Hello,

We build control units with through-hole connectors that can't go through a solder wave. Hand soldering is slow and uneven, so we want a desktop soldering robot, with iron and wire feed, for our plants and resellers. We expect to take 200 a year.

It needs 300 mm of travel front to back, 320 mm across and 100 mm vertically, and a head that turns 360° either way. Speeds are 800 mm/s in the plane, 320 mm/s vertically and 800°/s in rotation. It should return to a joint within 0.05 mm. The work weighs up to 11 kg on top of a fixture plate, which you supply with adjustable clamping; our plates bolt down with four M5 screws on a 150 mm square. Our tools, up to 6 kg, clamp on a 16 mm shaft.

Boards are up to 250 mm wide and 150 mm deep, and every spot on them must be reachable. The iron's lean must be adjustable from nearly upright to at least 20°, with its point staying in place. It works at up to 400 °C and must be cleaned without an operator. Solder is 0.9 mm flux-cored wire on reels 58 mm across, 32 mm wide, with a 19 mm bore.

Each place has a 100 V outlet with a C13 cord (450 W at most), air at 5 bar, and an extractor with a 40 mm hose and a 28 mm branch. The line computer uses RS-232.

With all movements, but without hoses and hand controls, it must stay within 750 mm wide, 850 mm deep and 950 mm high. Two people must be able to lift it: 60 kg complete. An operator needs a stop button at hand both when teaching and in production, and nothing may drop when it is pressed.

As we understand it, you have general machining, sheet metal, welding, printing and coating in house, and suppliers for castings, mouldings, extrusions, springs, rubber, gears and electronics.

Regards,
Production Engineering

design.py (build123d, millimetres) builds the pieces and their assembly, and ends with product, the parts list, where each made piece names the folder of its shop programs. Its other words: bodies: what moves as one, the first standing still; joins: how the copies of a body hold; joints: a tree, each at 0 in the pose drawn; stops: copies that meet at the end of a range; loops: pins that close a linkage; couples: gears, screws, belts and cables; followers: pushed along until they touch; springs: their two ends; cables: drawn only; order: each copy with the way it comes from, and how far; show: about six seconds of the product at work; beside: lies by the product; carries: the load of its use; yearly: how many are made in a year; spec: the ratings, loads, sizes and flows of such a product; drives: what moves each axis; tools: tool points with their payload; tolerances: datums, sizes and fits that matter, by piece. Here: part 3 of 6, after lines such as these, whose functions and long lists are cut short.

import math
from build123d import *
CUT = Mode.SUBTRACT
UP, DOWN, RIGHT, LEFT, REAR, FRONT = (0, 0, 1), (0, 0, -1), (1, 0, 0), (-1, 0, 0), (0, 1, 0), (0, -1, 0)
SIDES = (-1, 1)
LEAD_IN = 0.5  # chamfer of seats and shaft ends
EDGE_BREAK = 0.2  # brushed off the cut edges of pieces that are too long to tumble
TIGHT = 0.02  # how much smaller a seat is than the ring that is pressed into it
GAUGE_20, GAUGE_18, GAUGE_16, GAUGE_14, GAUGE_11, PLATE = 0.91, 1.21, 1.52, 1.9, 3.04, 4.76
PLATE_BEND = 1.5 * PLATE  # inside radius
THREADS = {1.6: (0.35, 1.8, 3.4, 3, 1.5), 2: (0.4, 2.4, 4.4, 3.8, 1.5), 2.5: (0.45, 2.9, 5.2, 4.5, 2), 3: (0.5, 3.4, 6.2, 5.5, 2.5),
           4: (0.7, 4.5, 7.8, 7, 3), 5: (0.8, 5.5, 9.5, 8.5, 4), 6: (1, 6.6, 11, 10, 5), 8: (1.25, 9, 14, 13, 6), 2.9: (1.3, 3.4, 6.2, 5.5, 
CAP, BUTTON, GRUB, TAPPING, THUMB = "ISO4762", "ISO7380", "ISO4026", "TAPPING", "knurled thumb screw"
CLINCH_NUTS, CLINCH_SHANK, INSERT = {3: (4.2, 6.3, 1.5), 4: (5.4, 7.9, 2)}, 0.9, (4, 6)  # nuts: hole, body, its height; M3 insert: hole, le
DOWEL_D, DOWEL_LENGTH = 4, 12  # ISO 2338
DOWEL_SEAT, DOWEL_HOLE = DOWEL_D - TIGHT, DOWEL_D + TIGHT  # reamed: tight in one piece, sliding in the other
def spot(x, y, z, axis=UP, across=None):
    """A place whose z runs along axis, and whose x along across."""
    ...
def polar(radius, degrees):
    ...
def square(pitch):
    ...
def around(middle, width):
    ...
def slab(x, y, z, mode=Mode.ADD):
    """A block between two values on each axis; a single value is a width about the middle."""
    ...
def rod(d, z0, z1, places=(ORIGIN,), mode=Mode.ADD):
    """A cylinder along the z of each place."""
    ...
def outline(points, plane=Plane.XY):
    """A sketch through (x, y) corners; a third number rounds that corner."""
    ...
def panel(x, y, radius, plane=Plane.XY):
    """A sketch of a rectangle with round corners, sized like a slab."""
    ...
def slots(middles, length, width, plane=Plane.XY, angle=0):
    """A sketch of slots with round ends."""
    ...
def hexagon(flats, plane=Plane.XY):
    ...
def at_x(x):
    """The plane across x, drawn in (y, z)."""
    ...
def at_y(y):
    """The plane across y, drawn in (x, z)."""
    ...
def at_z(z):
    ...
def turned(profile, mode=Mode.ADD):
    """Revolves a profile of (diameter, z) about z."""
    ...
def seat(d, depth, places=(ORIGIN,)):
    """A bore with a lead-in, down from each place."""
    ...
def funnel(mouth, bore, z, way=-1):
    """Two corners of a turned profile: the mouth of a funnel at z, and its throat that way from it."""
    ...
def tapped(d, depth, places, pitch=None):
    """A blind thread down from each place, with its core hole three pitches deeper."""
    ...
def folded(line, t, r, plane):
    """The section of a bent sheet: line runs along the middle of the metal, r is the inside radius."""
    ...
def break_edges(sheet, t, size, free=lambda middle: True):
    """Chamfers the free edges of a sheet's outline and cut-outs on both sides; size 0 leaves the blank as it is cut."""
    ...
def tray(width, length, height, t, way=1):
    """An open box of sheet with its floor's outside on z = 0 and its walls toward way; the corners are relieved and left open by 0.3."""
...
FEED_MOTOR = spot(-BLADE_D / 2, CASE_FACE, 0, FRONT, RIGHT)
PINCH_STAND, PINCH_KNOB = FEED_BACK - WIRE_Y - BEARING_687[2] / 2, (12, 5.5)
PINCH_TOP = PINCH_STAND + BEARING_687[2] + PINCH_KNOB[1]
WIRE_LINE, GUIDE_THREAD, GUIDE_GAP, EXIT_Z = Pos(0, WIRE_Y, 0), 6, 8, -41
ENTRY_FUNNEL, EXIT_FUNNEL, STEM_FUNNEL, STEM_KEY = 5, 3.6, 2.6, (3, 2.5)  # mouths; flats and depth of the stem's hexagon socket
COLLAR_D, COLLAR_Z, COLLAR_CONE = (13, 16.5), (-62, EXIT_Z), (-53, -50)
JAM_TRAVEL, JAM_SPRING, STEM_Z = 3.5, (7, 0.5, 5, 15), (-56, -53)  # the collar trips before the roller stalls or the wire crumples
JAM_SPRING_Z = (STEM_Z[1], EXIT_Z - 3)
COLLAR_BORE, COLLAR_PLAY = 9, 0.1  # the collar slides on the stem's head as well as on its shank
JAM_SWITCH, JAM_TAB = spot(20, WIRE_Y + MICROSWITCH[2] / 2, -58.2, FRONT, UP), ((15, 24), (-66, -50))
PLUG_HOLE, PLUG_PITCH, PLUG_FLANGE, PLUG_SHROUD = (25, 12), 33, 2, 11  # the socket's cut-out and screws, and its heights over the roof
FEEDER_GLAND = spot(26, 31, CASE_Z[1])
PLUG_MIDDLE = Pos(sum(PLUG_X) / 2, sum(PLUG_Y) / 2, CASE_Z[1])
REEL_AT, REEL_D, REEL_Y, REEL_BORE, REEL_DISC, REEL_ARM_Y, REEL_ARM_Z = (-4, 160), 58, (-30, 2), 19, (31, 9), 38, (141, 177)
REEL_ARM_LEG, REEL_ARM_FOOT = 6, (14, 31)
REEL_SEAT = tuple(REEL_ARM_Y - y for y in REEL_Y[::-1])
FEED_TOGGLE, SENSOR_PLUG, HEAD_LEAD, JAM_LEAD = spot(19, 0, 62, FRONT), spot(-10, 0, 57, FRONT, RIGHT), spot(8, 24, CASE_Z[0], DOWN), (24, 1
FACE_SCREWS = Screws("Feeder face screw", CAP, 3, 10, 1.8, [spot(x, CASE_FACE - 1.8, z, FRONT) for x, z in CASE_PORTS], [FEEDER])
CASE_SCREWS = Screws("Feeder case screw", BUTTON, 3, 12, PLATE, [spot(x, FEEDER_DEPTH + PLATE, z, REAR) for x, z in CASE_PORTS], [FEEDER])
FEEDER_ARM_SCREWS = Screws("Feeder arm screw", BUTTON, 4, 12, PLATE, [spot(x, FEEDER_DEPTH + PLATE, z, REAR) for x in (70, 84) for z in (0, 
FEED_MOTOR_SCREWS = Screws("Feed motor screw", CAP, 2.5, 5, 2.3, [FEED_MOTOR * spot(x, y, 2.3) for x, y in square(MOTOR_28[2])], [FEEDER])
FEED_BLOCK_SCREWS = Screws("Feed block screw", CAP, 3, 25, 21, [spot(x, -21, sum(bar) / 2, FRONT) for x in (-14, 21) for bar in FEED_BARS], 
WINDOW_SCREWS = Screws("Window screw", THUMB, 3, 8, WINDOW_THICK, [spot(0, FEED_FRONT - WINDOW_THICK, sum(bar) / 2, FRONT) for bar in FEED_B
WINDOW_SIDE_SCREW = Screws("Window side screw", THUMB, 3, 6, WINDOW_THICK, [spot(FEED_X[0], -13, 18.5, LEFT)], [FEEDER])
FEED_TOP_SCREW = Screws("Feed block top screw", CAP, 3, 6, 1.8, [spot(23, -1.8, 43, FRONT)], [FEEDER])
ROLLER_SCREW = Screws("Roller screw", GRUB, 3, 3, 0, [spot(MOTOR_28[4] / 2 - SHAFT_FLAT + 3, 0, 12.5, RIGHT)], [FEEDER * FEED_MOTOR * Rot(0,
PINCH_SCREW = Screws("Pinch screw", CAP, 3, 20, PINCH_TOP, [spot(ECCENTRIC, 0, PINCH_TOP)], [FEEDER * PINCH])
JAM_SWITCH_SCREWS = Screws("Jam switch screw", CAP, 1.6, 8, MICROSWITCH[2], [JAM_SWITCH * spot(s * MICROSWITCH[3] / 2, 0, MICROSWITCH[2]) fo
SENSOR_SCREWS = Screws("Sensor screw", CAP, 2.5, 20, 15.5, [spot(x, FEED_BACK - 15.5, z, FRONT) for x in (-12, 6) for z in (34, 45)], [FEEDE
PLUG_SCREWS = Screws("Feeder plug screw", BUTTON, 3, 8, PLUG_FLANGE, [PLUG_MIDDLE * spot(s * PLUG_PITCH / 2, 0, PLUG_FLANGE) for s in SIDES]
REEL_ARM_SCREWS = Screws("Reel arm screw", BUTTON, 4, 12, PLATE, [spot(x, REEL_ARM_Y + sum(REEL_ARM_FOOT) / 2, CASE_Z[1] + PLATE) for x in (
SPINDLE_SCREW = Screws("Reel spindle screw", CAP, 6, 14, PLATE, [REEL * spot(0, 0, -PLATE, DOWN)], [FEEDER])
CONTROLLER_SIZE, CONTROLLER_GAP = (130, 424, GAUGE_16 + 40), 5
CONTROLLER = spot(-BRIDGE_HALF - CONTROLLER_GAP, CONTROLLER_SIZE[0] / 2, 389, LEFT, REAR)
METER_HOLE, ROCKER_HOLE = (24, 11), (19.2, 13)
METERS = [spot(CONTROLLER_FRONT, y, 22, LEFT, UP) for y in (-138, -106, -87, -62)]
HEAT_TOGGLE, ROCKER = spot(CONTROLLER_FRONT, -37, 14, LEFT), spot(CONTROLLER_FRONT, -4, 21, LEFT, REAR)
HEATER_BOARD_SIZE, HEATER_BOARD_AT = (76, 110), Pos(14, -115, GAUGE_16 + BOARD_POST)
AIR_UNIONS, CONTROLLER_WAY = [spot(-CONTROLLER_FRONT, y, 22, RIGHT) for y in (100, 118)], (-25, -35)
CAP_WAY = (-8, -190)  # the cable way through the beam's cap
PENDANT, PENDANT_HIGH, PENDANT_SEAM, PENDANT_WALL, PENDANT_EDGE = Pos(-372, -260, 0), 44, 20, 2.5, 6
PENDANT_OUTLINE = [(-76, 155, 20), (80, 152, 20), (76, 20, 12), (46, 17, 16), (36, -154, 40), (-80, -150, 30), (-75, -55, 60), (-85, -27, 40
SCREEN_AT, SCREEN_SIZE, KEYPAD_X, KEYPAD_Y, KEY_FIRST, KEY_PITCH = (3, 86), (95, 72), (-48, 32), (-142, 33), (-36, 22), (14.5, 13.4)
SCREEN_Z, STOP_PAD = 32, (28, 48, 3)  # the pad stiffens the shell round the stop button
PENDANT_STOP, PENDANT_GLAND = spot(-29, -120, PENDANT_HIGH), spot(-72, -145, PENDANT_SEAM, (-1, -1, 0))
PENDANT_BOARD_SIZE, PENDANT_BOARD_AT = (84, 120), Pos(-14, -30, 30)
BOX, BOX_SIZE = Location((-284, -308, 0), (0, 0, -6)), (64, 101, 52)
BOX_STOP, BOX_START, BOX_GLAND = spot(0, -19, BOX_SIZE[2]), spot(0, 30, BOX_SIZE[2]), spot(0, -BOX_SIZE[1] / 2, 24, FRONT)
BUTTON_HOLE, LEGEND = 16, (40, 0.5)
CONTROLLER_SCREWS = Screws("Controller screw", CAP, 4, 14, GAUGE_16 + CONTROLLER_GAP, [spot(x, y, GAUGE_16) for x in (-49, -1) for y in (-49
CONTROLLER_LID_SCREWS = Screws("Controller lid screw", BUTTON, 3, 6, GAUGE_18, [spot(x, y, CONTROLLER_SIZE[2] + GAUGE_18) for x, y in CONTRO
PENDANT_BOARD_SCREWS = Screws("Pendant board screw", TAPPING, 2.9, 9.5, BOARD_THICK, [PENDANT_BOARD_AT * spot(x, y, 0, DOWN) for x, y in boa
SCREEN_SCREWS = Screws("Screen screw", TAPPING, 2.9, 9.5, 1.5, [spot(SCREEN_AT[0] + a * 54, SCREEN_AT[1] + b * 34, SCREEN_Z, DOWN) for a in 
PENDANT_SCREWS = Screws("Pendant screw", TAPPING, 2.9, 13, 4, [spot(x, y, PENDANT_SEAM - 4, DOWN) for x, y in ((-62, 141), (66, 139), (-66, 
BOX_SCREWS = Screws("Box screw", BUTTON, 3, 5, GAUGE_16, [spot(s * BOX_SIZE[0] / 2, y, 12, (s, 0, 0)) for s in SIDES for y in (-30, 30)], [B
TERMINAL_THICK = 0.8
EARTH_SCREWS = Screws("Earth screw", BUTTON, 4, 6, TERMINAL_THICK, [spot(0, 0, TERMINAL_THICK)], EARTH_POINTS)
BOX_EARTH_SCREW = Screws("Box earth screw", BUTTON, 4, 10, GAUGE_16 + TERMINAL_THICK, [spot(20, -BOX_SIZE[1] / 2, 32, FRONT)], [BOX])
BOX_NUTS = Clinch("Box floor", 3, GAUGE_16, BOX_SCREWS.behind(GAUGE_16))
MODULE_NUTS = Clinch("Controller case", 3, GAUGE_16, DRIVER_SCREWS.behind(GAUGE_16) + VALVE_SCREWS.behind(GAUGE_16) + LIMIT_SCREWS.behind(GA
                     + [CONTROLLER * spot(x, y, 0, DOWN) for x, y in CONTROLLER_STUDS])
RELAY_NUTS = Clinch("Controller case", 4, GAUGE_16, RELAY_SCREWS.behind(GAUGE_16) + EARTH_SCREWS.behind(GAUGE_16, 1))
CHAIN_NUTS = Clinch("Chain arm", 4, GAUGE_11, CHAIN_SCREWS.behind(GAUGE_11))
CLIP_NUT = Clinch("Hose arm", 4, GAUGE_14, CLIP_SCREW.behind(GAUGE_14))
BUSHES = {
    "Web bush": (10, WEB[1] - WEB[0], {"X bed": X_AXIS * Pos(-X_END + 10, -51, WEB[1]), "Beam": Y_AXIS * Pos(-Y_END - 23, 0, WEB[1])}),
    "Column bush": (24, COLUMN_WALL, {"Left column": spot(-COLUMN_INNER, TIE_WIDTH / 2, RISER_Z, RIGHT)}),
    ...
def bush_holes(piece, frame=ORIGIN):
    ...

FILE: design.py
def make_suction_spigot():
    d, length, flange, thick = SPIGOT_SIZE
    back = -GAUGE_16 - thick  # the flange lies inside the box
    with BuildPart() as spigot:
        turned([(d - 6, back), (flange, back), (flange, -GAUGE_16), (d, -GAUGE_16), (d, length - 1), (d - 2, length), (d - 6, length)])
        SPIGOT_SCREWS.tap(thick)
    return spigot.part


def make_brush_housing():
    width, length, height = BRUSH_HOUSING
    with BuildPart() as housing:
        extrude(outline([(-width / 2, 0), (width / 2, 0), (width / 2, height - 10, 2), (width / 2 - 7, height, 2), (7 - width / 2, height, 2), (-width / 2, height - 10, 2)], at_y(0)), length, dir=REAR)
        slab(width - 2 * BRUSH_WALL, (BRUSH_WALL, length - BRUSH_WALL), (0, height - 12), CUT)
        slab(width - 20, (BRUSH_WALL, length - BRUSH_WALL), (0, height - BRUSH_WALL), CUT)
        for s in SIDES:
            slab((s * 18, s * (width / 2 - 1)), (1, 14), (0, 20))  # screw bosses
        rod(10, -TUB_SCREWS.grip - 3, -TUB_SCREWS.grip, TUB_SCREWS.places)  # pads under the tub's cheeks
        BRUSH_BOX_SCREWS.tap()
        rod(INSERT[0], -TUB_SCREWS.grip - INSERT[1] - 1.5, -TUB_SCREWS.grip, TUB_SCREWS.places, CUT)
        GEAR_MOTOR_SCREWS.clear()
        rod(5.2, 0, BRUSH_WALL, BRUSHES, CUT)
        rod(10.2, -BRUSH_WALL, 0, [BRUSH_SOCKET], CUT)
    return housing.part


def make_brush_shield():
    """Keeps the solder off the housing's front."""
    with BuildPart() as shield:
        extrude(panel(BRUSH_HOUSING[0], (1.8, TUB_SIZE[2] - 1.4), 2, at_y(0)), GAUGE_20, dir=FRONT)
        rod(5.2, BRUSH_WALL, BRUSH_WALL + GAUGE_20, BRUSHES, CUT)
        GEAR_MOTOR_SCREWS.clear()
    return shield.part


def make_brush_tub():
    """Steel, in heat-proof paint. z = 0 is its front and y points down. It hangs on its screws by hooked slots; with them eased it lifts and slides off to be emptied."""
    (width, length, height), t, local = TUB_SIZE, GAUGE_18, TUB.inverse()
    top, depth, bend, notch = height + 0.2, length - GAUGE_20 - 0.2, 2 * t + 0.2, 11
    window = [(notch, -length - 1), (notch, bend - length), (13, -29, 2), (23, -24, 2), (23, -14, 2), (16, -7, 2)]
    mouth = [(notch, top), (notch, top - bend), (6, top - 8, 2)]
    screw, slot, hook = (local * TUB_SCREWS.places[0]).position, THREADS[TUB_SCREWS.d][1], 4
    with BuildPart() as tub:
        tray(width, height, depth, t)
        for s in SIDES:
            slab((s * width / 2, s * (width / 2 - t)), height - 2 * t - 0.6, (depth, length + TUB_CHEEK))
        extrude(local * outline(window + [(-p[0], *p[1:]) for p in window[::-1]], at_z(top)), bend, dir=REAR, mode=CUT)
        extrude(local * outline(mouth + [(-p[0], *p[1:]) for p in mouth[::-1]], at_y(-length)), bend, dir=UP, mode=CUT)
        extrude(slots([(screw.Y + hook, screw.Z + TUB_CHEEK / 2)], TUB_CHEEK + slot, slot, at_x(-width / 2), 90), width, mode=CUT)
        extrude(slots([(screw.Y + hook / 2, screw.Z)], hook + slot, slot, at_x(-width / 2)), width, mode=CUT)
    return tub.part

# ---------------------------------------------------------------- pieces: lift and turning unit

def make_back_plate():
    with BuildPart() as plate:
        slab(2 * HOUSING_INNER, BACK_Y, BACK_Z)
        for screws in (CARRIAGE_SCREWS, BOTTOM_SCREWS, TOP_SCREWS):
            screws.clear()
        for screws in (Z_RAIL_SCREWS, CHAIN_ARM_SCREWS, FEEDER_ARM_SCREWS):
            screws.tap(BACK_Y[1] - BACK_Y[0], CARRIAGE)
        rod(2.5, -10, 0, [Z_SWITCH * Pos(s * SWITCH_HOLES / 2, 0, 0) for s in SIDES], CUT)
        CARRIAGE_DOWELS.holes(CARRIAGE, BACK_Y[1] - BACK_Y[0])
        for dowels in (PLATE_DOWELS, RAIL_DOWELS):
            dowels.seats(CARRIAGE, BACK_Y[1] - BACK_Y[0])
        bush_holes("Back plate", CARRIAGE)
        HOUSING_SCREWS.tap()
        HOSE_ARM_SCREWS.tap()
    return plate.part


def make_bottom_plate():
    top, half = Pos(0, 0, BOTTOM_Z[1]), HOUSING_INNER - 0.3
    with BuildPart() as plate:
        extrude(outline([(-half, BACK_Y[0]), (-half, HOUSING_FRONT + 1.6, 3), (half, HOUSING_FRONT + 1.6, 3), (half, BACK_Y[0])], at_z(BOTTOM_Z[0])), BOTTOM_Z[1] - BOTTOM_Z[0], dir=UP)
        seat(R_SPIGOT[0], R_SPIGOT[1] + SPIGOT_RELIEF, [top])
        rod(BEARING_6808[1], -6, 0, [top], CUT)
        seat(*SEAL, [spot(0, 0, BOTTOM_Z[0], DOWN)])
        seat(*BEARING_626[1:], [SCREW_AXIS * top])
        rod(14, -8, 0, [SCREW_AXIS * top], CUT)
        R_HOUSING_SCREWS.tap(10)
        R_BRACKET_SCREWS.tap(10)
        R_POST_SCREWS.clear(0)
        rod(5.2, *BOTTOM_Z, [Pos(p.position.X, p.position.Y, 0) for p in BALL_NUT_SCREWS.places], CUT)  # a driver reaches the ball nut's screws
        BOTTOM_SCREWS.tap()
        PLATE_DOWELS.holes(CARRIAGE)
    return plate.part


def make_top_plate():
    top = SCREW_AXIS * Pos(0, 0, TOP_Z[1])
    with BuildPart() as plate:
        slab(2 * TOP_HALF, (SCREW_Y - 20, BACK_Y[0]), TOP_Z)
        seat(BEARING_608[1], SCREW_POCKET, [top])
        rod(17, TOP_Z[0] - TOP_Z[1], 0, [top], CUT)
        Z_PLATE_SCREWS.tap()
        TOP_SCREWS.tap()
        PLATE_DOWELS.holes(CARRIAGE)
    return plate.part


def make_z_motor_plate():
    """Presses the wave washer onto the screw's bearings, and carries the motor in slots that tension the belt."""
    with BuildPart() as plate:
        extrude(panel((-TOP_HALF, R_BRACKET_X[1] + 0.5), (SCREW_Y - 22, SCREW_Y + 31), 3, at_z(TOP_Z[1])), GAUGE_11)
        rod(18, 0, GAUGE_11, [SCREW_AXIS * Pos(0, 0, TOP_Z[1])], CUT)
        extrude(slots([(0, 0)], MOTOR_42[3] + 2.4, MOTOR_42[3] + 0.4, Plane(Z_MOTOR)), GAUGE_11, mode=CUT)
        extrude(slots(square(MOTOR_42[2]), 5.4, 3.4, Plane(Z_MOTOR)), GAUGE_11, mode=CUT)
        Z_PLATE_SCREWS.clear()
    return plate.part


def make_z_slider():
    (left, right), back, nose = SLIDER_X, BACK_Y[0] - RAIL_12[5], SLIDER_NOSE
    with BuildPart() as slider:
        extrude(outline([(right, back), (left, back), (left, -nose, nose - 1), (nose, -nose, nose - 1), (nose, 9, 10), (right, 17, 10)], at_z(SLIDER_Z[0])), SLIDER_Z[1] - SLIDER_Z[0], dir=UP)
        slab(SLIDER_X, (SLIDER_PAD[0], back), (SLIDER_PAD[1], SLIDER_Z[0]))
        rod(CUP_D + FLOAT, *SLIDER_Z, mode=CUT)
        rod(BALL_NUT[0] + FLOAT, *SLIDER_Z, [SCREW_AXIS], CUT)
        BALL_NUT_SCREWS.tap()
        Z_BLOCK_SCREWS.clear()
        Z_FLAG_SCREWS.tap()
        BEARING_CAP_SCREWS.tap()
    return slider.part


def make_bearing_cup():
    """Holds the tool shaft's bearings; z = 0 is its top."""
    bore, floor, c = BEARING_6001[1], -CUP_POCKET, LEAD_IN
    with BuildPart() as cup:
        turned([(bore + 2 * c, 0), (2 * SLIDER_NOSE, 0), (2 * SLIDER_NOSE, -CUP_FLANGE), (CUP_D, -CUP_FLANGE), (CUP_D, floor - 3 + c), (CUP_D - 2 * c, floor - 3), (23, floor - 3), (23, floor),
                (bore, floor), (bore, -c)])
        BEARING_CAP_SCREWS.clear(frame=CARRIAGE * Pos(0, 0, CUP_TOP))
    return cup.part


def make_bearing_cap():
    """Presses the wave washer onto the tool shaft's bearings in their cup."""
    with BuildPart() as cap:
        rod(2 * SLIDER_NOSE + 2, CUP_TOP, CUP_TOP + GAUGE_14)
        rod(BEARING_6001[1] - 4, CUP_TOP, CUP_TOP + GAUGE_14, mode=CUT)
        BEARING_CAP_SCREWS.clear()
    return cap.part


def make_z_flag():
    with BuildPart() as flag:
        extrude(panel((83, BACK_Y[0] - 4.5), (Z_SWITCH_AT - 12, Z_SWITCH_AT), 1, at_x(SLIDER_X[0])), GAUGE_20, dir=LEFT)
        Z_FLAG_SCREWS.clear()
    return flag.part


def make_r_housing():
    """z = 0 is the face that stands on the bottom plate."""
    (flange, thick), (spigot, deep), (_, bore, width), c = R_FLANGE, R_SPIGOT, BEARING_6808, LEAD_IN
    lower, upper = R_BEARINGS[0] + width - BOTTOM_Z[1], R_BEARINGS[1] - BOTTOM_Z[1]
    top, spigot, bore = upper + width, spigot - 0.04, bore - TIGHT
    with BuildPart() as housing:
        turned([(bore + 2 * c, -deep), (spigot - 2 * c, -deep), (spigot, c - deep), (spigot, 0), (flange, 0), (flange, thick), (R_BODY, thick), (R_BODY, top - c), (R_BODY - 2 * c, top),
                (bore + 2 * c, top), (bore, top - c), (bore, upper), (bore - 4, upper), (bore - 4, lower), (bore, lower), (bore, c - deep)])
        R_HOUSING_SCREWS.clear(frame=CARRIAGE * Pos(0, 0, BOTTOM_Z[1]))
    return housing.part


def make_r_spindle():
    """z = 0 is its lower end, which has the M40 x 1.5 thread for the lock nut."""
    journal, bore, c = BEARING_6808[0], SPLINE_NUT[0], LEAD_IN
    first, shoulder, top = (z - SPINDLE_Z[0] for z in (R_BEARINGS[0], R_BEARINGS[1] + BEARING_6808[2], SPINDLE_Z[1]))
    with BuildPart() as spindle:
        turned([(bore, 0), (journal - 2, 0), (journal, 1), (journal, first - 3.15), (journal - 2.3, first - 3.15), (journal - 2.3, first), (journal, first), (journal, shoulder),
                (SPINDLE_SHOULDER, shoulder), (SPINDLE_SHOULDER, shoulder + 1), (SPINDLE_FLANGE, shoulder + 1), (SPINDLE_FLANGE, top), (bore + 2 * c, top), (bore, top - c)])
        SPLINE_SCREWS.tap(frame=CARRIAGE * Pos(0, 0, SPINDLE_Z[0]))
        rod(2, R_FLAG_R[0] - 1, SPINDLE_FLANGE / 2, [spot(0, 0, R_FLAG_Z - SPINDLE_Z[0], REAR)], CUT)
    return spindle.part


def make_spindle_spacer():
    with BuildPart() as spacer:
        rod(SPINDLE_SHOULDER, 0, R_BEARINGS[1] - R_BEARINGS[0] - BEARING_6808[2])
        rod(BEARING_6808[0] + 0.1, 0, R_BEARINGS[1] - R_BEARINGS[0], mode=CUT)
    return spacer.part


def make_r_motor_bracket():
    nose, upright, heel = R_BRACKET_Y
    foot, shelf = BOTTOM_Z[1] + GAUGE_11 / 2, R_MOTOR_Z - GAUGE_11 / 2
    with BuildPart() as bracket:
        extrude(folded([(heel, foot), (upright, foot), (upright, shelf), (nose, shelf)], GAUGE_11, GAUGE_11, at_x(R_BRACKET_X[0])), R_BRACKET_X[1] - R_BRACKET_X[0], dir=RIGHT)
        rod(MOTOR_42[3] + 0.3, 0, GAUGE_11, [R_MOTOR], CUT)
        rod(THREADS[3][1], -GAUGE_11, 0, [R_MOTOR * p for p in SMALL_MOTOR_SCREWS.places], CUT)
        extrude(slots([tuple(p.position)[:2] for p in R_BRACKET_SCREWS.places], 7, 4.5, at_z(BOTTOM_Z[1]), 90), GAUGE_11, mode=CUT)  # belt tension
        rod(10, 0, BACK_Y[0] - nose, CARRIAGE_SCREWS.places[-1:], CUT)  # a carriage screw and its driver pass
    return bracket.part


def make_r_switch_post():
    with BuildPart() as post:
        slab(R_POST[0], R_POST[1], (BOTTOM_Z[1], R_POST[2]))
        R_POST_SCREWS.tap()
        rod(2.5, R_POST[1][0] - R_POST[1][1], 0, [R_SWITCH * Pos(s * SWITCH_HOLES / 2, 0, 0) for s in SIDES], CUT)
    return post.part


def housing_wall(side, front):
    """A side of the Z cover, from that y to the back plate, with its skirt."""
    (low, top), (skirt_y, skirt_z) = HOUSING_Z, HOUSING_SKIRT
    return outline([(front, top), (front, low), (skirt_y - 30, low), (skirt_y + 12, skirt_z), (BACK_Y[1], skirt_z), (BACK_Y[1], top)], at_x(side * HOUSING_INNER))


def make_z_cover(edge=EDGE_BREAK):
    t, (low, top) = GAUGE_18, HOUSING_Z
    wall, front, bend = HOUSING_HALF - t / 2, HOUSING_FRONT + t / 2, 2 * t
    run, free = HOUSING_HALF - bend - t, HOUSING_FRONT + bend + t
    with BuildPart() as cover:
        extrude(folded([(-wall, HOUSING_SEAM), (-wall, front), (wall, front), (wall, HOUSING_SEAM)], t, t, at_z(low)), top - low - bend - t, dir=UP)
        slab(2 * (HOUSING_HALF - bend), (HOUSING_FRONT, HOUSING_FRONT + t), (low, top - bend))
        extrude(folded([(front, low), (front, top - t / 2), (BACK_Y[1], top - t / 2)], t, t, at_x(-run)), 2 * run, dir=RIGHT)
        slab(2 * HOUSING_INNER - 0.4, (free, BACK_Y[1]), (top - t, top))
        slab((-HOUSING_HALF, -HOUSING_INNER), (free, HOUSING_SEAM), HOUSING_Z)
        extrude(housing_wall(1, free), t, dir=RIGHT)
        HOUSING_SCREWS.clear()
        break_edges(cover, t, edge, lambda at: at.Z < low + 1 or (at.Y > HOUSING_SEAM + 1 and abs(at.Z - top + t) > 0.1))  # not the weld, the reliefs or the roof's underside
    return cover.part


def make_z_cover_side(edge=EDGE_BREAK):
    with BuildPart() as side:
        extrude(housing_wall(-1, HOUSING_SEAM), GAUGE_18, dir=LEFT)
        HOUSING_SCREWS.clear()
        break_edges(side, GAUGE_18, edge, lambda at: at.Y > HOUSING_SEAM + 1)  # all but the weld
    return side.part


def make_chain_arm():
    wall, shelf = BACK_Y[1] + GAUGE_11 / 2, CHAIN_ARM_Z + GAUGE_11 / 2
    with BuildPart() as arm:
        extrude(folded([(wall, CHAIN_ARM_Z - 31), (wall, shelf), (CHAIN_Y - SHAFT_Y + LINK_WIDTH / 2, shelf)], GAUGE_11, GAUGE_11, at_x(CHAIN_ARM_X - 13)), 26, dir=RIGHT)
        CHAIN_ARM_SCREWS.clear()
        CHAIN_NUTS.holes(CARRIAGE)
    return arm.part


def make_hose_arm():
    with BuildPart() as arm:
        extrude(panel((15, 70), (BACK_Y[0] - 2, CLIP_Y + 10), 4, at_z(BACK_Z[0])), -GAUGE_14)
        HOSE_ARM_SCREWS.clear()
        CLIP_NUT.holes(CARRIAGE)
    return arm.part


# ---------------------------------------------------------------- pieces: head

def make_shaft_adapter():
    with BuildPart() as adapter:
        slab(ADAPTER_X, ADAPTER_DEPTH, ADAPTER_Z)
        seat(SHAFT_D, ADAPTER_Z[1] - ADAPTER_Z[0], [Pos(0, 0, ADAPTER_Z[1])])
        slab(SLIT, (-ADAPTER_DEPTH, 0), ADAPTER_Z, CUT)
        ADAPTER_SCREWS.clear()
        ADAPTER_SCREWS.tap(-ADAPTER_X[0])
    return adapter.part


def make_cable_plate():
    with BuildPart() as plate:
        half = [(CABLE_LUG[0] / 2, CABLE_LUG[1]), (CABLE_LUG[0] / 2, CABLE_PLATE_Y[0]), (CABLE_PLATE / 2, CABLE_PLATE_Y[0]), (CABLE_PLATE / 2, CABLE_PLATE_Y[1])]
        extrude(outline(half + [(-x, y) for x, y in half[::-1]], at_z(CABLE_PLATE_Z[0])), CABLE_PLATE_Z[1] - CABLE_PLATE_Z[0], dir=UP)
        seat(SHAFT_D, CABLE_PLATE_Z[1] - CABLE_PLATE_Z[0], [Pos(0, 0, CABLE_PLATE_Z[1])])
        slab(SLIT, (CABLE_LUG[1], 0), CABLE_PLATE_Z, CUT)
        CABLE_PLATE_SCREW.clear()
        CABLE_PLATE_SCREW.tap(CABLE_LUG[0] / 2)
        tapped(3, 7.5, [CARRIAGE.inverse() * w * p * Pos(0, 0, -GAUGE_16) for w in WINGS for p in WING_SCREWS.places])
    return plate.part


def make_cable_wing():
    run, fall = polar(1, WING_SLOPE)
    line = [(GAUGE_16 / 2, 0), (GAUGE_16 / 2, -WING_DROP), (WING_FLAT, -WING_DROP), (WING_FLAT + WING_LENGTH * run, -WING_DROP - WING_LENGTH * fall)]
    with BuildPart() as wing:
        extrude(folded(line, GAUGE_16, GAUGE_16, at_y(-WING_WIDTH / 2)), WING_WIDTH, dir=REAR)
        WING_SCREWS.clear()
        rod(3.5, -2, 2, [spot(WING_FLAT + s * run, y, -WING_DROP - s * fall, (fall, 0, run)) for s in range(10, WING_LENGTH, 9) for y in (-7, 0, 7)], CUT)  # for cable ties
    return wing.part


def make_angle_bracket():
    """For each angle of the iron it has a pair of reamed holes for the body's dowel and diamond pin. Their arcs are centred on the tip, which so stays on the R axis."""
    (inner, outer), (first, last), half = ARC_R, ARC_ANGLES, ADAPTER_DEPTH / 2
    low, high = (z - TIP_Z for z in ADAPTER_Z)
    at = lambda radius, angle: polar(radius, 90 - angle)
    with BuildPart() as bracket:
        with BuildSketch(at_x(ADAPTER_X[1])):
            with BuildLine():
                Polyline(at(inner, first), (0, outer), (-half, low - 2), (-half, high), (half, high), (half, low - 8), at(outer, 18))
                RadiusArc(at(outer, 18), at(outer, last), outer)
                Line(at(outer, last), at(inner, last))
                RadiusArc(at(inner, last), at(inner, first), -inner)
            make_face()
            SlotArc(Edge.make_three_point_arc(*(at(KNOB_AT[0], KNOB_AT[1] + tilt) for tilt in (IRON_TILTS[0], IRON_TILT, IRON_TILTS[-1]))), 4.8, mode=CUT)
            for (radius, angle), d in ((INDEX_AT, THREADS[INDEX_SCREW.d][1]), *((pin, DOWEL_HOLE) for pin in INDEX_PINS)):
                with Locations(*[at(radius, angle + tilt) for tilt in IRON_TILTS]):
                    Circle(d / 2, mode=CUT)
        extrude(amount=PLATE)
        ADAPTER_SCREWS.clear(frame=TIP)
    return bracket.part


def make_head_body():
    with BuildPart() as body:
        slab(BODY_X, BODY_Y, (BODY_Z[0], BODY_CAP[1]))
        slab((BODY_PAD[0], BODY_X[1]), (BODY_PAD[1], BODY_Y[0]), BODY_Z)
        slab((BODY_PAD[0], BODY_X[1]), (BODY_CAP[0], BODY_Y[0]), (BODY_Z[1], BODY_CAP[1]))
        for screws in (ANGLE_KNOB, INDEX_SCREW, IRON_RAIL_SCREWS, AIR_SLIDE_SCREWS):
            screws.tap()
        PRESSURE_SCREW.tap(BODY_CAP[1] - BODY_Z[1])
        INDEX_DOWEL.seats(HEAD)
        rod(DOWEL_SEAT, INDEX_PROUD - DOWEL_LENGTH - 1, 0, [HEAD.inverse() * DIAMOND_PIN], CUT)
        wall, z = BODY_X[0] + SOCKET_WALL, HEAD_SOCKET.position.Z
        extrude(panel((wall, wall + SOCKET_WINDOW[0]), around(z, SOCKET_WINDOW[1]), 3.5, at_y(BODY_Y[0])), BODY_Y[1] - BODY_Y[0], dir=REAR, mode=CUT)
        slab((BODY_X[0], wall), (sum(BODY_Y) / 2 - 5.1, BODY_Y[1]), around(z, 10.2), CUT)  # the heater's socket lifts out to the rear with its lead
    return body.part


def make_iron_slider():
    with BuildPart() as slider:
        slab(IRON_X, IRON_Y, (IRON_FOOT_Z[1], IRON_TOP))
        slab(IRON_FOOT_X, (IRON_Y[0], HEATER_BLOCK_WIDTH / 2), IRON_FOOT_Z)
        slab(IRON_LUG[0], (IRON_LUG[1], IRON_Y[0]), IRON_FOOT_Z)
        IRON_BLOCK_SCREWS.clear()
        HEATER_BLOCK_SCREWS.tap(IRON_FOOT_Z[1] - IRON_FOOT_Z[0])
        rod(3, *IRON_LUG[0], [spot(0, *LINK_ENDS[0], RIGHT)], CUT)
        rod(IRON_SPRING[0] + 0.4, IRON_SPRING_Z[0], IRON_TOP, [Pos(IRON_RAIL_X, sum(IRON_Y) / 2, 0)], CUT)
    return slider.part


def coil(size, length):
    outside, wire = size[:2]
    with BuildPart() as spring:
        rod(outside, 0, length)
        rod(outside - 2 * wire, 0, length, mode=CUT)
    return spring.part


def make_iron_spring():
    return coil(IRON_SPRING, IRON_SPRING_Z[1] - IRON_SPRING_Z[0])


def make_heater_block():
    """A split clamp round the heater's base. Both of its own screws pass through the rear jaw, and a notch keys the spout."""
    with BuildPart() as block:
        slab(HEATER_BLOCK_X, HEATER_BLOCK_WIDTH, HEATER_BLOCK_Z)
        rod(HEATER_BASE, *HEATER_BLOCK_Z, mode=CUT)
        slab((0, HEATER_BLOCK_X[1]), SLIT, HEATER_BLOCK_Z, CUT)
        extrude(slots([(0, SPOUT.position.Z + SPOUT_D)], 3 * SPOUT_D + 0.4, SPOUT_D + 0.4, at_y(0), 90), HEATER_BLOCK_WIDTH, dir=REAR, mode=CUT)
        HEATER_BLOCK_SCREWS.clear()
        HEATER_SCREW.clear(4)
        HEATER_SCREW.tap(HEATER_BLOCK_WIDTH / 2)
    return block.part


def make_iron_sleeve():
    """Screws onto the heater's base by its knurled collar, and draws the tip up on the taper."""
    mouth, guide, (low, top), (collar, collar_z), core = TIP_NOSE + 0.3, TIP_SHANK + 0.5, SLEEVE_Z, SLEEVE_COLLAR, HEATER_BASE - 1
    thread = top - SLEEVE_THREAD
    with BuildPart() as sleeve:
        turned([(mouth, low), (mouth + 2, low), (SLEEVE_D, low + 7), (SLEEVE_D, collar_z - 1.5), (collar, collar_z), (collar, top), (HEATER_BASE, top), (HEATER_BASE, thread), (core, thread),
                (core, thread - 2), (SLEEVE_BORE, thread - 2), (SLEEVE_BORE, SLEEVE_GUIDE), (guide, SLEEVE_GUIDE), (guide, TIP_SHOULDER), (mouth, TIP_SHOULDER)])
    return sleeve.part


def make_needle_link():
    """It swings aside on its upper screw for a change of tip, and comes back until its heel meets the heater block. The needle is aimed at the lower screw."""
    (y0, z0), (y1, z1) = LINK_ENDS
    with BuildPart() as link:
        extrude(slots([((y0 + y1) / 2, (z0 + z1) / 2)], math.dist(*LINK_ENDS) + 9, 9, at_x(IRON_LUG[0][0]), math.degrees(math.atan2(z1 - z0, y1 - y0))), GAUGE_11, dir=LEFT)
        slab((IRON_LUG[0][0] - GAUGE_11, IRON_LUG[0][0]), (y0, -HEATER_BLOCK_WIDTH / 2), LINK_HEEL)
        LINK_SCREWS.clear()
    return link.part


def make_needle_clamp():
    with BuildPart() as clamp:
        slab(-2 * IRON_LUG[0][0], (-6, NEEDLE_PIVOT + 4), 10)
        rod(NEEDLE_HOLDER[0], -5, 5, mode=CUT)
        rod(3, -5, 5, [spot(0, NEEDLE_PIVOT, 0, RIGHT)], CUT)
        rod(3, 0, 6, [spot(0, 0, 0, FRONT)], CUT)
    return clamp.part


def make_needle_holder():
    """The needle goes in at the front, against a coned throat that is narrower than its bore and as wide as the tube's. The feed tube screws into the M3 thread at the back."""
    # each size of wire has its own holder and needle, of which this is the one for 0.9
    (d, low, top), d_fit, throat = NEEDLE_HOLDER, NEEDLE_HOLDER[0] - 0.04, NEEDLE_Z[1] + NEEDLE_THROAT
    with BuildPart() as holder:
        turned([(1.65, low), (3, low), (d_fit, low + 3), (d_fit, top - 0.3), (d - 0.6, top), (3, top), (3, top - TUBE_THREAD), (2.5, top - TUBE_THREAD),
                (2.5, throat + 0.4), (TUBE_BORE, throat), (TUBE_BORE, NEEDLE_Z[1]), (1.65, NEEDLE_Z[1])])
    return holder.part


# ---------------------------------------------------------------- pieces: wire feeder

def feeder_section():
    """The feeder's case in (x, z), with a screw boss in each corner."""
    x0, x1, z0, z1 = CASE_X[0] + CASE_WALL, CASE_X[1] - CASE_WALL, CASE_Z[0] + CASE_WALL, CASE_Z[1] - CASE_ROOF
    k = CASE_CORNER + 0.5
    room = [(x0 + k, z0, 1), (x1 - k, z0, 1), (x1 - k, z0 + k, 3), (x1, z0 + k, 1), (x1, z1 - k, 1), (x1 - k, z1 - k, 3), (x1 - k, z1, 1), (x0 + k, z1, 1),
            (x0 + k, z1 - k, 3), (x0, z1 - k, 1), (x0, z0 + k, 1), (x0 + k, z0 + k, 3)]
    with BuildSketch() as section:
        add(panel(CASE_X, CASE_Z, 4))
        add(outline(room), mode=CUT)
    return section.sketch


def make_feeder_case():
    with BuildPart() as case:
        extrude(at_y(CASE_FACE) * feeder_section(), FEEDER_DEPTH - CASE_FACE, dir=REAR)
        FACE_SCREWS.tap()
        CASE_SCREWS.tap()
        PLUG_SCREWS.tap(CASE_ROOF)
        REEL_ARM_SCREWS.tap(CASE_ROOF)
        extrude(panel(*PLUG_HOLE, 2.2, Plane(PLUG_MIDDLE)), -CASE_ROOF, mode=CUT)
        rod(10, -CASE_ROOF, 0, [FEEDER_GLAND], CUT)  # M10 x 1
        rod(10, -CASE_WALL, 0, [HEAD_LEAD], CUT)  # M10 x 1
        bush_holes("Feeder case", FEEDER)
    return case.part

def make_feeder_face():
    with BuildPart() as face:
        extrude(panel(CASE_X, CASE_Z, 4, at_y(0)), CASE_FACE, dir=REAR)
        rod(MOTOR_28[3] + 0.1, 0, CASE_FACE, [FEED_MOTOR], CUT)
        FACE_SCREWS.clear(4)
        FEED_MOTOR_SCREWS.clear(3)
        FEED_BLOCK_SCREWS.tap(CASE_FACE)
        FEED_TOP_SCREW.tap(CASE_FACE)
        rod(6.2, -CASE_FACE, 0, [FEED_TOGGLE], CUT)
        rod(6, -CASE_FACE, 0, [SENSOR_PLUG], CUT)
    return face.part


def make_feeder_arm():
    with BuildPart() as arm:
        extrude(outline([(CASE_X[0], CASE_Z[0], 4), (CASE_X[1], CASE_Z[0], 4), (92, -10, 4), (92, CASE_Z[1], 4), (CASE_X[0], CASE_Z[1], 4)], at_y(FEEDER_DEPTH)), PLATE, dir=REAR)
        CASE_SCREWS.clear()
        FEEDER_ARM_SCREWS.clear()
        EARTH_SCREWS.tap(PLATE, FEEDER)
    return arm.part


def make_feed_block():
    (left, right), (low, top), ((tab0, tab1), (tab_end, _)) = FEED_X, FEED_Z, JAM_TAB
    with BuildPart() as block:
        extrude(outline([(left, low), (tab0, low, 3.5), (tab0, tab_end, 2), (tab1, tab_end, 2), (tab1, low, 3.5), (right, low), (right, top, 3), (left, top, 3)], at_y(0)), -FEED_BACK, dir=FRONT)
        extrude(panel(*JAM_TAB, 2, at_y(0)), -JAM_SWITCH.position.Y, dir=FRONT)
        for bar in FEED_BARS:
            slab(BAR_X, (FEED_FRONT + WINDOW_THICK, FEED_BACK), bar)
            slab((BAR_X[0] + WINDOW_THICK, BAR_X[1] - WINDOW_THICK), (FEED_FRONT, FEED_BACK), bar)  # short of the window's bends
        rod(ROLLER_D + 2, CASE_FACE, CASE_FACE - FEED_BACK, [FEED_MOTOR], CUT)
        rod(GUIDE_THREAD, low, FEED_BARS[0][1], [WIRE_LINE], CUT)
        FEED_BLOCK_SCREWS.clear(4)
        FEED_TOP_SCREW.clear(4)
        WINDOW_SCREWS.tap()
        WINDOW_SIDE_SCREW.tap()
        JAM_SWITCH_SCREWS.tap()
        for screws in (PINCH_SCREW, SENSOR_SCREWS):
            screws.tap(-FEED_BACK, FEEDER)
    return block.part


def make_feeder_window():
    """Bent hot, it guards the blade on three sides."""
    h = WINDOW_THICK / 2
    left, right, front, back = FEED_X[0] + h, FEED_X[1] - h, FEED_FRONT - h, FEED_BACK - 0.5
    with BuildPart() as window:
        extrude(folded([(left, back), (left, front), (right, front), (right, back)], WINDOW_THICK, WINDOW_THICK, at_z(FEED_Z[0])), FEED_BARS[0][1] - FEED_Z[0], dir=UP)
        rod(ROLLER_KNOB[0] + 1.5, 0, ROLLER_KNOB[2], [FEED_MOTOR], CUT)
        WINDOW_SCREWS.clear()
        WINDOW_SIDE_SCREW.clear()
    return window.part


def make_feed_roller():
    """Drives the blade by a flat, and has an M6 stud for the knob that clamps it; z = 0 is the motor's face."""
    (root, end), bore, land, c = ROLLER_STUD, MOTOR_28[4], BLADE_BORE - TIGHT, LEAD_IN
    with BuildPart() as roller:
        turned([(bore, 8), (ROLLER_D, 8), (ROLLER_D, BLADE_Z[0]), (land, BLADE_Z[0]), (land, root - c), (land - 2 * c, root), (4.4, root), (4.4, root + 2), (6, root + 2), (6, end - 0.8), (4.4, end),
                (0, end), (0, 22.9), (bore, 22)])
        slab(BLADE_BORE, (-BLADE_BORE, -BLADE_FLAT), (BLADE_Z[0], root), CUT)
        rod(3, 0, ROLLER_D, [spot(0, 0, ROLLER_SCREW.places[0].position.Z, RIGHT)], CUT)
    return roller.part


def make_feed_knob():
    """Clamps the blade, goes on with thread locker, and turns the wire on by hand; z = 0 is the motor's face."""
    (knob, neck, top), (root, end), bore, c = ROLLER_KNOB, ROLLER_STUD, BLADE_BORE + 0.1, LEAD_IN
    with BuildPart() as nut:
        turned([(bore, BLADE_Z[1]), (ROLLER_D, BLADE_Z[1]), (ROLLER_D, neck - c), (ROLLER_D + 2 * c, neck), (knob, neck), (knob, top - 1), (knob - 2, top), (0, top), (0, end + 5.5), (5, end + 4.6),
                (5, end + 1.6), (6, end + 1.6), (6, root + c), (bore, root + c)])
    return nut.part


def make_guide_roller():
    """Pressed on the pinch bearing, it holds the wire in its groove against the blade."""
    bore, width, (groove, deep), c = BEARING_687[1] - TIGHT / 2, BEARING_687[2], WIRE_GROOVE, 0.3
    with BuildPart() as roller:
        turned([(bore, 0), (GUIDE_ROLLER_D, 0), (GUIDE_ROLLER_D, width), (bore + 2 * c, width), (bore, width - c)])
        with Locations((0, 0, width / 2)):
            Torus((GUIDE_ROLLER_D + groove) / 2 - deep, groove / 2, mode=CUT)
    return roller.part


def make_pinch_bush():
    """Turned by its knurl on an off-centre screw, it sets the gap for wire of 0.5 to 1.2. The screw then clamps it through inner ring and spacer."""
    d, shoulder, knob = BEARING_687[0] - 0.02, PINCH_TOP - PINCH_KNOB[1], PINCH_KNOB[0]
    with BuildPart() as bush:
        turned([(0, 0.5), (d - 0.6, 0.5), (d, 0.8), (d, shoulder), (9, shoulder), (9, shoulder + 0.5), (knob, shoulder + 0.5), (knob, PINCH_TOP), (0, PINCH_TOP)])
        PINCH_SCREW.clear()
    return bush.part


def make_entry_guide():
    low, top = FEED_BARS[0]
    with BuildPart() as guide:
        turned([(WIRE_BORE, GUIDE_GAP), (3, GUIDE_GAP), (4.4, GUIDE_GAP + 2), (4.4, low), (GUIDE_THREAD, low + 0.8), (GUIDE_THREAD, top - 2), (4.4, top - 2), (4.4, top), (9, top), (9, top + 3),
                *funnel(ENTRY_FUNNEL, WIRE_BORE, top + 3)])
    return guide.part


def make_exit_guide():
    low, top = FEED_BARS[1]
    with BuildPart() as guide:
        turned([*funnel(EXIT_FUNNEL, WIRE_BORE, -GUIDE_GAP)[::-1], (4.4, -GUIDE_GAP), (4.4, top), (GUIDE_THREAD, top - 0.8), (GUIDE_THREAD, low + 2), (4.4, low + 2), (4.4, low), (13, low), (13, EXIT_Z),
                (4, EXIT_Z), (4, EXIT_Z + 8), (3.3, EXIT_Z + 8), (3.3, EXIT_Z + 13), (WIRE_BORE, EXIT_Z + 13.3)])
    return guide.part


def make_jam_stem():
    """A hexagon key reaches its socket through the collar."""
    (low, top), (key, deep), head, c = STEM_Z, STEM_KEY, COLLAR_BORE - COLLAR_PLAY, 0.3
    with BuildPart() as stem:
        turned([(WIRE_BORE, low + deep + 1), (key, low + deep + 1), (key, low), (head, low), (head, top - c), (head - 2 * c, top), (5, top), (5, EXIT_Z), (3, EXIT_Z), (3, EXIT_Z + 1.6),
                (4, EXIT_Z + 1.6), (4, EXIT_Z + 5.5), (3, EXIT_Z + 6), *funnel(STEM_FUNNEL, WIRE_BORE, EXIT_Z + 6)])
        extrude(hexagon(key, at_z(low)), deep, mode=CUT)
    return stem.part


def make_jam_spring():
    return coil(JAM_SPRING, JAM_SPRING_Z[1] - JAM_SPRING_Z[0])


def make_jam_collar():
    """A blocked tube pulls it down against its spring, and its cone trips the switch."""
    (low, top), stop = COLLAR_Z, STEM_Z[1] + JAM_TRAVEL
    with BuildPart() as collar:
        turned([(10, low), (COLLAR_D[0], low), *zip(COLLAR_D, COLLAR_CONE), (COLLAR_D[1], top), (5.1, top), (5.1, JAM_SPRING_Z[1]), (7.4, JAM_SPRING_Z[1]), (7.4, stop), (COLLAR_BORE, stop),
                (COLLAR_BORE, low + 6), (10, low + 6)])
    return collar.part


def make_reel_arm():
    (low, top), (left, right) = REEL_ARM_Z, (CASE_X[0] + REEL_ARM_LEG, CASE_X[1] - REEL_ARM_LEG)
    wall, foot, knee = REEL_ARM_Y + PLATE / 2, CASE_Z[1] + PLATE / 2, CASE_Z[1] + 15
    with BuildPart() as arm:
        extrude(folded([(REEL_ARM_Y + REEL_ARM_FOOT[1], foot), (wall, foot), (wall, knee)], PLATE, PLATE_BEND, at_x(CASE_X[0])), CASE_X[1] - CASE_X[0], dir=RIGHT)
        extrude(outline([(CASE_X[0], knee), (CASE_X[1], knee), (CASE_X[1], 106, 10), (28, 136, 10), (28, top, 3), (-22, top, 3), (-40, 152, 5), (-40, 134, 10), (CASE_X[0], 103, 10)], at_y(REEL_ARM_Y)), PLATE, dir=REAR)
        window = [(left, CASE_Z[1]), (right, CASE_Z[1]), (right, 105, 5), (22, 135, 5), (22, low, 2), (-34, low, 2), (-34, 135, 5), (left, 104, 5)]
        extrude(outline(window, at_y(REEL_ARM_Y)), REEL_ARM_FOOT[0], dir=REAR, mode=CUT)
        REEL_ARM_SCREWS.clear()
        SPINDLE_SCREW.clear()
    return arm.part


def make_reel_spindle():
    (back, front), journal = REEL_SEAT, REEL_BORE - 0.3
    with BuildPart() as spindle:
        turned([(0, 0), (24, 0), (24, back - 0.1), (journal, back - 0.1), (journal, front - 0.4), (journal - 1, front + 0.1), (4.4, front + 0.1), (4.4, front + 2.1), (6, front + 2.1),
                (6, front + 9.2), (4.4, front + 10), (0, front + 10)])
        tapped(6, 11, [spot(0, 0, 0, DOWN)])
    return spindle.part


def make_reel_disc():
    disc, knob = REEL_DISC
    with BuildPart() as nut:
        turned([(6, 0), (disc, 0), (disc, 2), (disc - 2, 3), (knob + 1, 3), (knob + 1, 11), (knob, 11.5), (6, 11.5)])
    return nut.part


# ---------------------------------------------------------------- pieces: controller, boards and hand units

def make_controller_case(edge=EDGE_BREAK):
    with BuildPart() as case:
        tray(*CONTROLLER_SIZE, GAUGE_16)
        for place, hole in [*((m, METER_HOLE) for m in METERS), (ROCKER, ROCKER_HOLE)]:
            extrude(panel(*hole, 0.3, Plane(place)), -GAUGE_16, mode=CUT)
        rod(6.2, -GAUGE_16, 0, [HEAT_TOGGLE], CUT)
        rod(10.2, -GAUGE_16, 0, AIR_UNIONS, CUT)
        for bush, at in (("Controller bush", CONTROLLER_WAY), ("Cap bush", CAP_WAY)):
            rod(BUSHES[bush][0] + 0.5, 0, GAUGE_16, [Pos(*at, 0)], CUT)
        CONTROLLER_SCREWS.clear()
        MODULE_NUTS.holes(CONTROLLER)
        RELAY_NUTS.holes(CONTROLLER)
        break_edges(case, GAUGE_16, edge, lambda at: at.Z > 4 * GAUGE_16)  # not the corners' reliefs
    return case.part


def make_controller_lid(edge=EDGE_BREAK):
    with BuildPart() as lid:
        extrude(panel(*CONTROLLER_SIZE[:2], 2, at_z(CONTROLLER_SIZE[2])), GAUGE_18)
        extrude(slots([(0, y + k) for y in (-150, 30) for k in range(0, 50, 8)], 70, 3, at_z(CONTROLLER_SIZE[2])), GAUGE_18, mode=CUT)
        CONTROLLER_LID_SCREWS.clear()
        break_edges(lid, GAUGE_18, edge)
    return lid.part


def board(size):
    with BuildPart() as laminate:
        slab(*size, (0, BOARD_THICK))
        rod(3.2, 0, BOARD_THICK, [Pos(x, y, 0) for x, y in board_holes(size)], CUT)
    return laminate.part


def make_control_board():
    return board(CONTROL_BOARD_SIZE)


def make_heater_board():
    return board(HEATER_BOARD_SIZE)


def make_pendant_board():
    return board(PENDANT_BOARD_SIZE)


def pendant_shell(face, way):
    """Half of the pendant, from the seam to its outer face, with its half of the cable's boss."""
    plan = outline(PENDANT_OUTLINE)
    with BuildSketch() as inner:
        add(plan)
        offset(amount=-PENDANT_WALL)
    with BuildPart() as room:
        extrude(at_z(PENDANT_SEAM) * inner.sketch, abs(face - PENDANT_SEAM) - PENDANT_WALL, dir=(0, 0, way))
        fillet(room.edges().group_by(Axis((0, 0, 0), (0, 0, way)))[-1], PENDANT_EDGE - PENDANT_WALL)
    with BuildPart() as shell:
        extrude(at_z(PENDANT_SEAM) * plan, abs(face - PENDANT_SEAM), dir=(0, 0, way))
        fillet(shell.edges().group_by(Axis((0, 0, 0), (0, 0, way)))[-1], PENDANT_EDGE)
        rod(25, -12, 0, [PENDANT_GLAND])
        slab(400, 400, (PENDANT_SEAM, PENDANT_SEAM - way * 20), CUT)
        add(room.part, mode=CUT)
        rod(14, -12, 0, [PENDANT_GLAND], CUT)
        rod(19, -14, -3, [PENDANT_GLAND], CUT)
        rod(9, PENDANT_SEAM, face - way, [Pos(p.position.X, p.position.Y, 0) for p in PENDANT_SCREWS.places])
    return shell.part


def keypad_plan(margin, z):
    (left, right), (low, top) = [(a - margin, b + margin) for a, b in (KEYPAD_X, KEYPAD_Y)]
    return outline([(left - 3, low, 20), (right - 4, low, 30), (right + 4, top, 6), (left + 4, top, 6)], at_z(z))


def make_pendant_top():
    under = PENDANT_HIGH - PENDANT_WALL
    with BuildPart() as top:
        add(pendant_shell(PENDANT_HIGH, 1))
        for screws in (SCREEN_SCREWS, PENDANT_BOARD_SCREWS):
            rod(7, screws.places[0].position.Z + screws.grip, under + 1, [Pos(p.position.X, p.position.Y, 0) for p in screws.places])
            screws.tap()
        PENDANT_SCREWS.tap()
        extrude(panel(*map(around, SCREEN_AT, SCREEN_SIZE), 1, at_z(under)), PENDANT_WALL, mode=CUT)
        extrude(keypad_plan(0.3, PENDANT_HIGH), 0.5, dir=DOWN, mode=CUT)
        slab((-20, 4), (KEYPAD_Y[1] - 7, KEYPAD_Y[1] - 4), (under, PENDANT_HIGH), CUT)  # the keypad's tail
        rod(STOP_PAD[1], -PENDANT_WALL - STOP_PAD[2], -1, [PENDANT_STOP])
        rod(STOP_PAD[0], -PENDANT_WALL - STOP_PAD[2], -PENDANT_WALL, [PENDANT_STOP], CUT)
        rod(BUTTON_HOLE + 0.2, -PENDANT_WALL, 0, [PENDANT_STOP], CUT)
        slab((-70, -69), (-20, 32), (PENDANT_HIGH - 0.6, PENDANT_HIGH), CUT)  # seam of the thumb rest
        slab((-70, -50), (31, 32), (PENDANT_HIGH - 0.6, PENDANT_HIGH), CUT)
    return top.part


def make_pendant_bottom():
    with BuildPart() as bottom:
        add(pendant_shell(0, -1))
        PENDANT_SCREWS.clear(PENDANT_SEAM)
    return bottom.part


def make_box_cover():
    """The operation box; z = 0 is its top."""
    top = Pos(0, 0, -BOX_SIZE[2])
    with BuildPart() as cover:
        tray(*BOX_SIZE[:2], BOX_SIZE[2] - 1, GAUGE_16, -1)
        rod(BUTTON_HOLE + 0.2, -GAUGE_16, 0, [top * p for p in (BOX_STOP, BOX_START, BOX_GLAND)], CUT)
        for screws in (BOX_SCREWS, BOX_EARTH_SCREW):
            screws.clear(frame=BOX * top.inverse())
    return cover.part


def make_box_floor():
    wall, length = BOX_SIZE[0] / 2 - 1.5 * GAUGE_16, BOX_SIZE[1] - 2 * GAUGE_16 - 1
    with BuildPart() as floor:
        extrude(folded([(-wall, 18), (-wall, GAUGE_16 / 2), (wall, GAUGE_16 / 2), (wall, 18)], GAUGE_16, GAUGE_16, at_y(-length / 2)), length, dir=REAR)
        BOX_NUTS.holes(BOX)
    return floor.part


# ---------------------------------------------------------------- bought pieces

def make_screw(kind, d, length):
    """The face that bears on the work is z = 0."""
    _, _, _, head, key = THREADS[d]
    c = 0.12 * d
    shank = [(0, -length), (d - 2 * c, -length), (d, c - length), (d, 0)]
    high = {CAP: d, BUTTON: 0.55 * d, GRUB: 0, TAPPING: 2.4, THUMB: 2 * d - 1}[kind]
    with BuildPart() as screw:
        if kind == CAP:
            turned(shank + [(head, 0), (head, 0.9 * d), (head - 0.2 * d, d), (0, d)])
        elif kind == BUTTON:
            turned(shank + [(1.9 * d, 0), (1.9 * d, 0.08 * d), (1.5 * d, 0.38 * d), (0.8 * d, high), (0, high)])
        elif kind == GRUB:
            turned(shank + [(0, 0)])
        elif kind == TAPPING:
            turned([(0, -length), (0.6, -length), (d, 2.3 - length), (d, 0), (head, 0), (head, 1.3), (3.6, high), (0, high)])
            slab(3, 0.7, (1.2, high), CUT)
            slab(0.7, 3, (1.2, high), CUT)
        else:
            turned(shank + [(2 * d, 0), (2 * d, 1.5), (3.3 * d, 1.5), (3.3 * d, high - 0.6), (3.3 * d - 1.2, high), (0, high)])
        if kind in (CAP, BUTTON, GRUB):
            extrude(hexagon({CAP: key, BUTTON: 0.63 * d, GRUB: d / 2}[kind], at_z(high)), -0.55 * d if kind == CAP else -0.35 * d, mode=CUT)
    return screw.part


def make_ring(bore, outside, high):
    with BuildPart() as ring:
        rod(outside, 0, high)
        if bore:
            rod(bore, 0, high, mode=CUT)
    return ring.part


def make_dowel():
    c = LEAD_IN
    with BuildPart() as pin:
        turned([(0, 0), (DOWEL_D - c, 0), (DOWEL_D, c), (DOWEL_D, DOWEL_LENGTH - c), (DOWEL_D - c, DOWEL_LENGTH), (0, DOWEL_LENGTH)])
    return pin.part


def make_diamond_pin():
    """z = 0 is the top of its shank; the lands of its head face along y."""
    (head, land, waist), c, foot = DIAMOND_HEAD, LEAD_IN, INDEX_PROUD - DOWEL_LENGTH
    with BuildPart() as pin:
        turned([(0, foot), (DOWEL_D - c, foot), (DOWEL_D, foot + c), (DOWEL_D, 0), (head, 0), (head, INDEX_PROUD - c), (head - c, INDEX_PROUD), (0, INDEX_PROUD)])
        for s in SIDES:
            extrude(outline([(s * x, y) for x, y in ((land / 2, head / 2), (waist / 2, 0), (land / 2, -head / 2), (head, -head / 2), (head, head / 2))]), INDEX_PROUD, dir=UP, mode=CUT)
    return pin.part


def make_nut(d, flats, high, locking=0):
    with BuildPart() as nut:
        extrude(hexagon(flats), high)
        if locking:
            rod(flats - 0.4, high, high + locking)
        rod(d, 0, high + locking, mode=CUT)
    return nut.part


def make_clinch_nut(d):
    hole, body, high = CLINCH_NUTS[d]
    with BuildPart() as nut:
        turned([(d, -CLINCH_SHANK), (hole, -CLINCH_SHANK), (hole, 0), (body, 0), (body, high), (d, high)])
    return nut.part


def make_insert():
    with BuildPart() as insert:
        rod(INSERT[0], -INSERT[1], 0)
        rod(3, -INSERT[1], 0, mode=CUT)
    return insert.part


def make_ring_terminal(d):
    """Its crimp barrel points along x."""
    with BuildPart() as terminal:
        rod(2 * d + 0.5, 0, TERMINAL_THICK)
        slab((0, 2 * d + 1), d - 1, (0, TERMINAL_THICK))
        rod(d, 2 * d, 3.5 * d, [spot(0, 0, d / 2 + 0.1, RIGHT)])
        rod(d + 0.3, 0, TERMINAL_THICK, mode=CUT)
    return terminal.part


def make_snap_bush(hole, wall):
    """Its flange lies on z = 0, and its slit barb catches behind the wall."""
    bore, end = hole - 2, -wall - 3
    with BuildPart() as bush:
        turned([(bore, end), (hole - 0.6, end), (hole + 0.7, -wall - 0.05), (hole - 0.2, -wall - 0.05), (hole - 0.2, 0), (hole + 3, 0), (hole + 3, 1.5), (bore, 1.5, 1)])
        slab(1.5, 2 * hole, (end, -1), CUT)
        slab(2 * hole, 1.5, (end, -1), CUT)
    return bush.part


def make_wiper():
    """As moulded: the seat squeezes it by an eighth, and the shaft spreads its lip."""
    outside, high = SEAL
    with BuildPart() as wiper:
        turned([(SHAFT_D - 0.6, 0), (outside + 0.7, 0), (outside + 0.7, high), (SHAFT_D + 2, high), (SHAFT_D + 2, high / 2)])
    return wiper.part


def make_lock_nut(d, boss, outside, high):
    """A round nut whose boss, on z = 0, bears on an inner ring only."""
    with BuildPart() as nut:
        turned([(d, 0), (boss, 0), (boss, 0.5), (outside, 0.5), (outside, high), (d, high)])
        with PolarLocations(outside / 2, 4):
            Box(2.4, 3, 3 * high, mode=CUT)
    return nut.part


def make_wave_washer(bore, outside, high):
    """Three waves; the lower crests stand on z = 0."""
    wave = (high - WAVE_T) / 2
    rims = [Edge.make_spline([(*polar(d / 2, a), wave + polar(wave, 3 * a)[0]) for a in range(0, 360, 10)], periodic=True) for d in (bore, outside)]
    with BuildPart() as washer:
        extrude(Face.make_surface_from_curves(*rims), WAVE_T, dir=UP)
    return washer.part


def make_inner_ring(size):
    bore, outside, width = size
    rim = bore + 0.32 * (outside - bore)
    with BuildPart() as ring:
        turned([(bore + 0.5, 0), (rim, 0), (rim, width), (bore + 0.5, width), (bore, width - 0.25), (bore, 0.25)])
    return ring.part


def make_outer_ring(size):
    """With its balls and shields."""
    bore, outside, width = size
    inner = bore + 0.32 * (outside - bore) + 0.4
    with BuildPart() as ring:
        turned([(inner, 0), (outside - 0.6, 0), (outside, 0.3), (outside, width - 0.3), (outside - 0.6, width), (inner, width)])
    return ring.part


def rail_section(size, play):
    width, high, waist = size[0] / 2 + play, size[1] + play, size[2] / 2 + play
    half = [(width, 0), (width, 0.5 * size[1] + play), (waist, 0.62 * size[1] + play), (waist, 0.72 * size[1] - play), (width, 0.84 * size[1] - play), (width, high)]
    return outline(half + [(-y, z) for y, z in half[::-1]])


def make_rail(size, length):
    holes = [Pos(x, 0, 0) for x in rail_holes(size, length)]
    with BuildPart() as rail:
        extrude(at_x(-length / 2) * rail_section(size, 0), length, dir=RIGHT)
        rod(3.5, 0, size[1], holes, CUT)
        rod(6, size[1] - size[4], size[1], holes, CUT)
    return rail.part


def make_ball_block(size):
    high, gap, width, length = size[5:9]
    with BuildPart() as block:
        slab(length - 14, width, (gap, high))
        slab(length, width - 1, (gap, high - 0.5))  # end caps
        extrude(at_x(-length / 2) * rail_section(size, 0.05), length, dir=RIGHT, mode=CUT)
        rod(3, high - size[11], high, [Pos(x, y, 0) for x, y in block_holes(size)], CUT)
    return block.part


def make_stepper(size, braked=False):
    """Its face is z = 0. The 60 mm frame has through holes in its flange, the smaller ones are tapped."""
    frame, length, pitch, pilot, shaft, _ = size
    corners = [Pos(x, y, 0) for x, y in square(pitch)]
    with BuildPart() as motor:
        slab(frame, frame, (-length, 0))
        chamfer(motor.edges().filter_by(Axis.Z), frame / 18)
        rod(pilot, 0, MOTOR_PILOT)
        rod(shaft + 0.2, -length if braked else -length + 4, MOTOR_PILOT, mode=CUT)
        rod(0.6 * frame + 0.4, -length + 9.9, -9.9, mode=CUT)  # the rotor's room
        if size == MOTOR_60:
            rod(4.5, -MOTOR_FLANGE, 0, corners, CUT)
            for x, y in square(pitch - 9):
                slab((x, 2 * x), (y, 2 * y), (-length, -MOTOR_FLANGE), CUT)
        else:
            rod(2.5 if size == MOTOR_28 else 3, -4.5, 0, corners, CUT)
    return motor.part
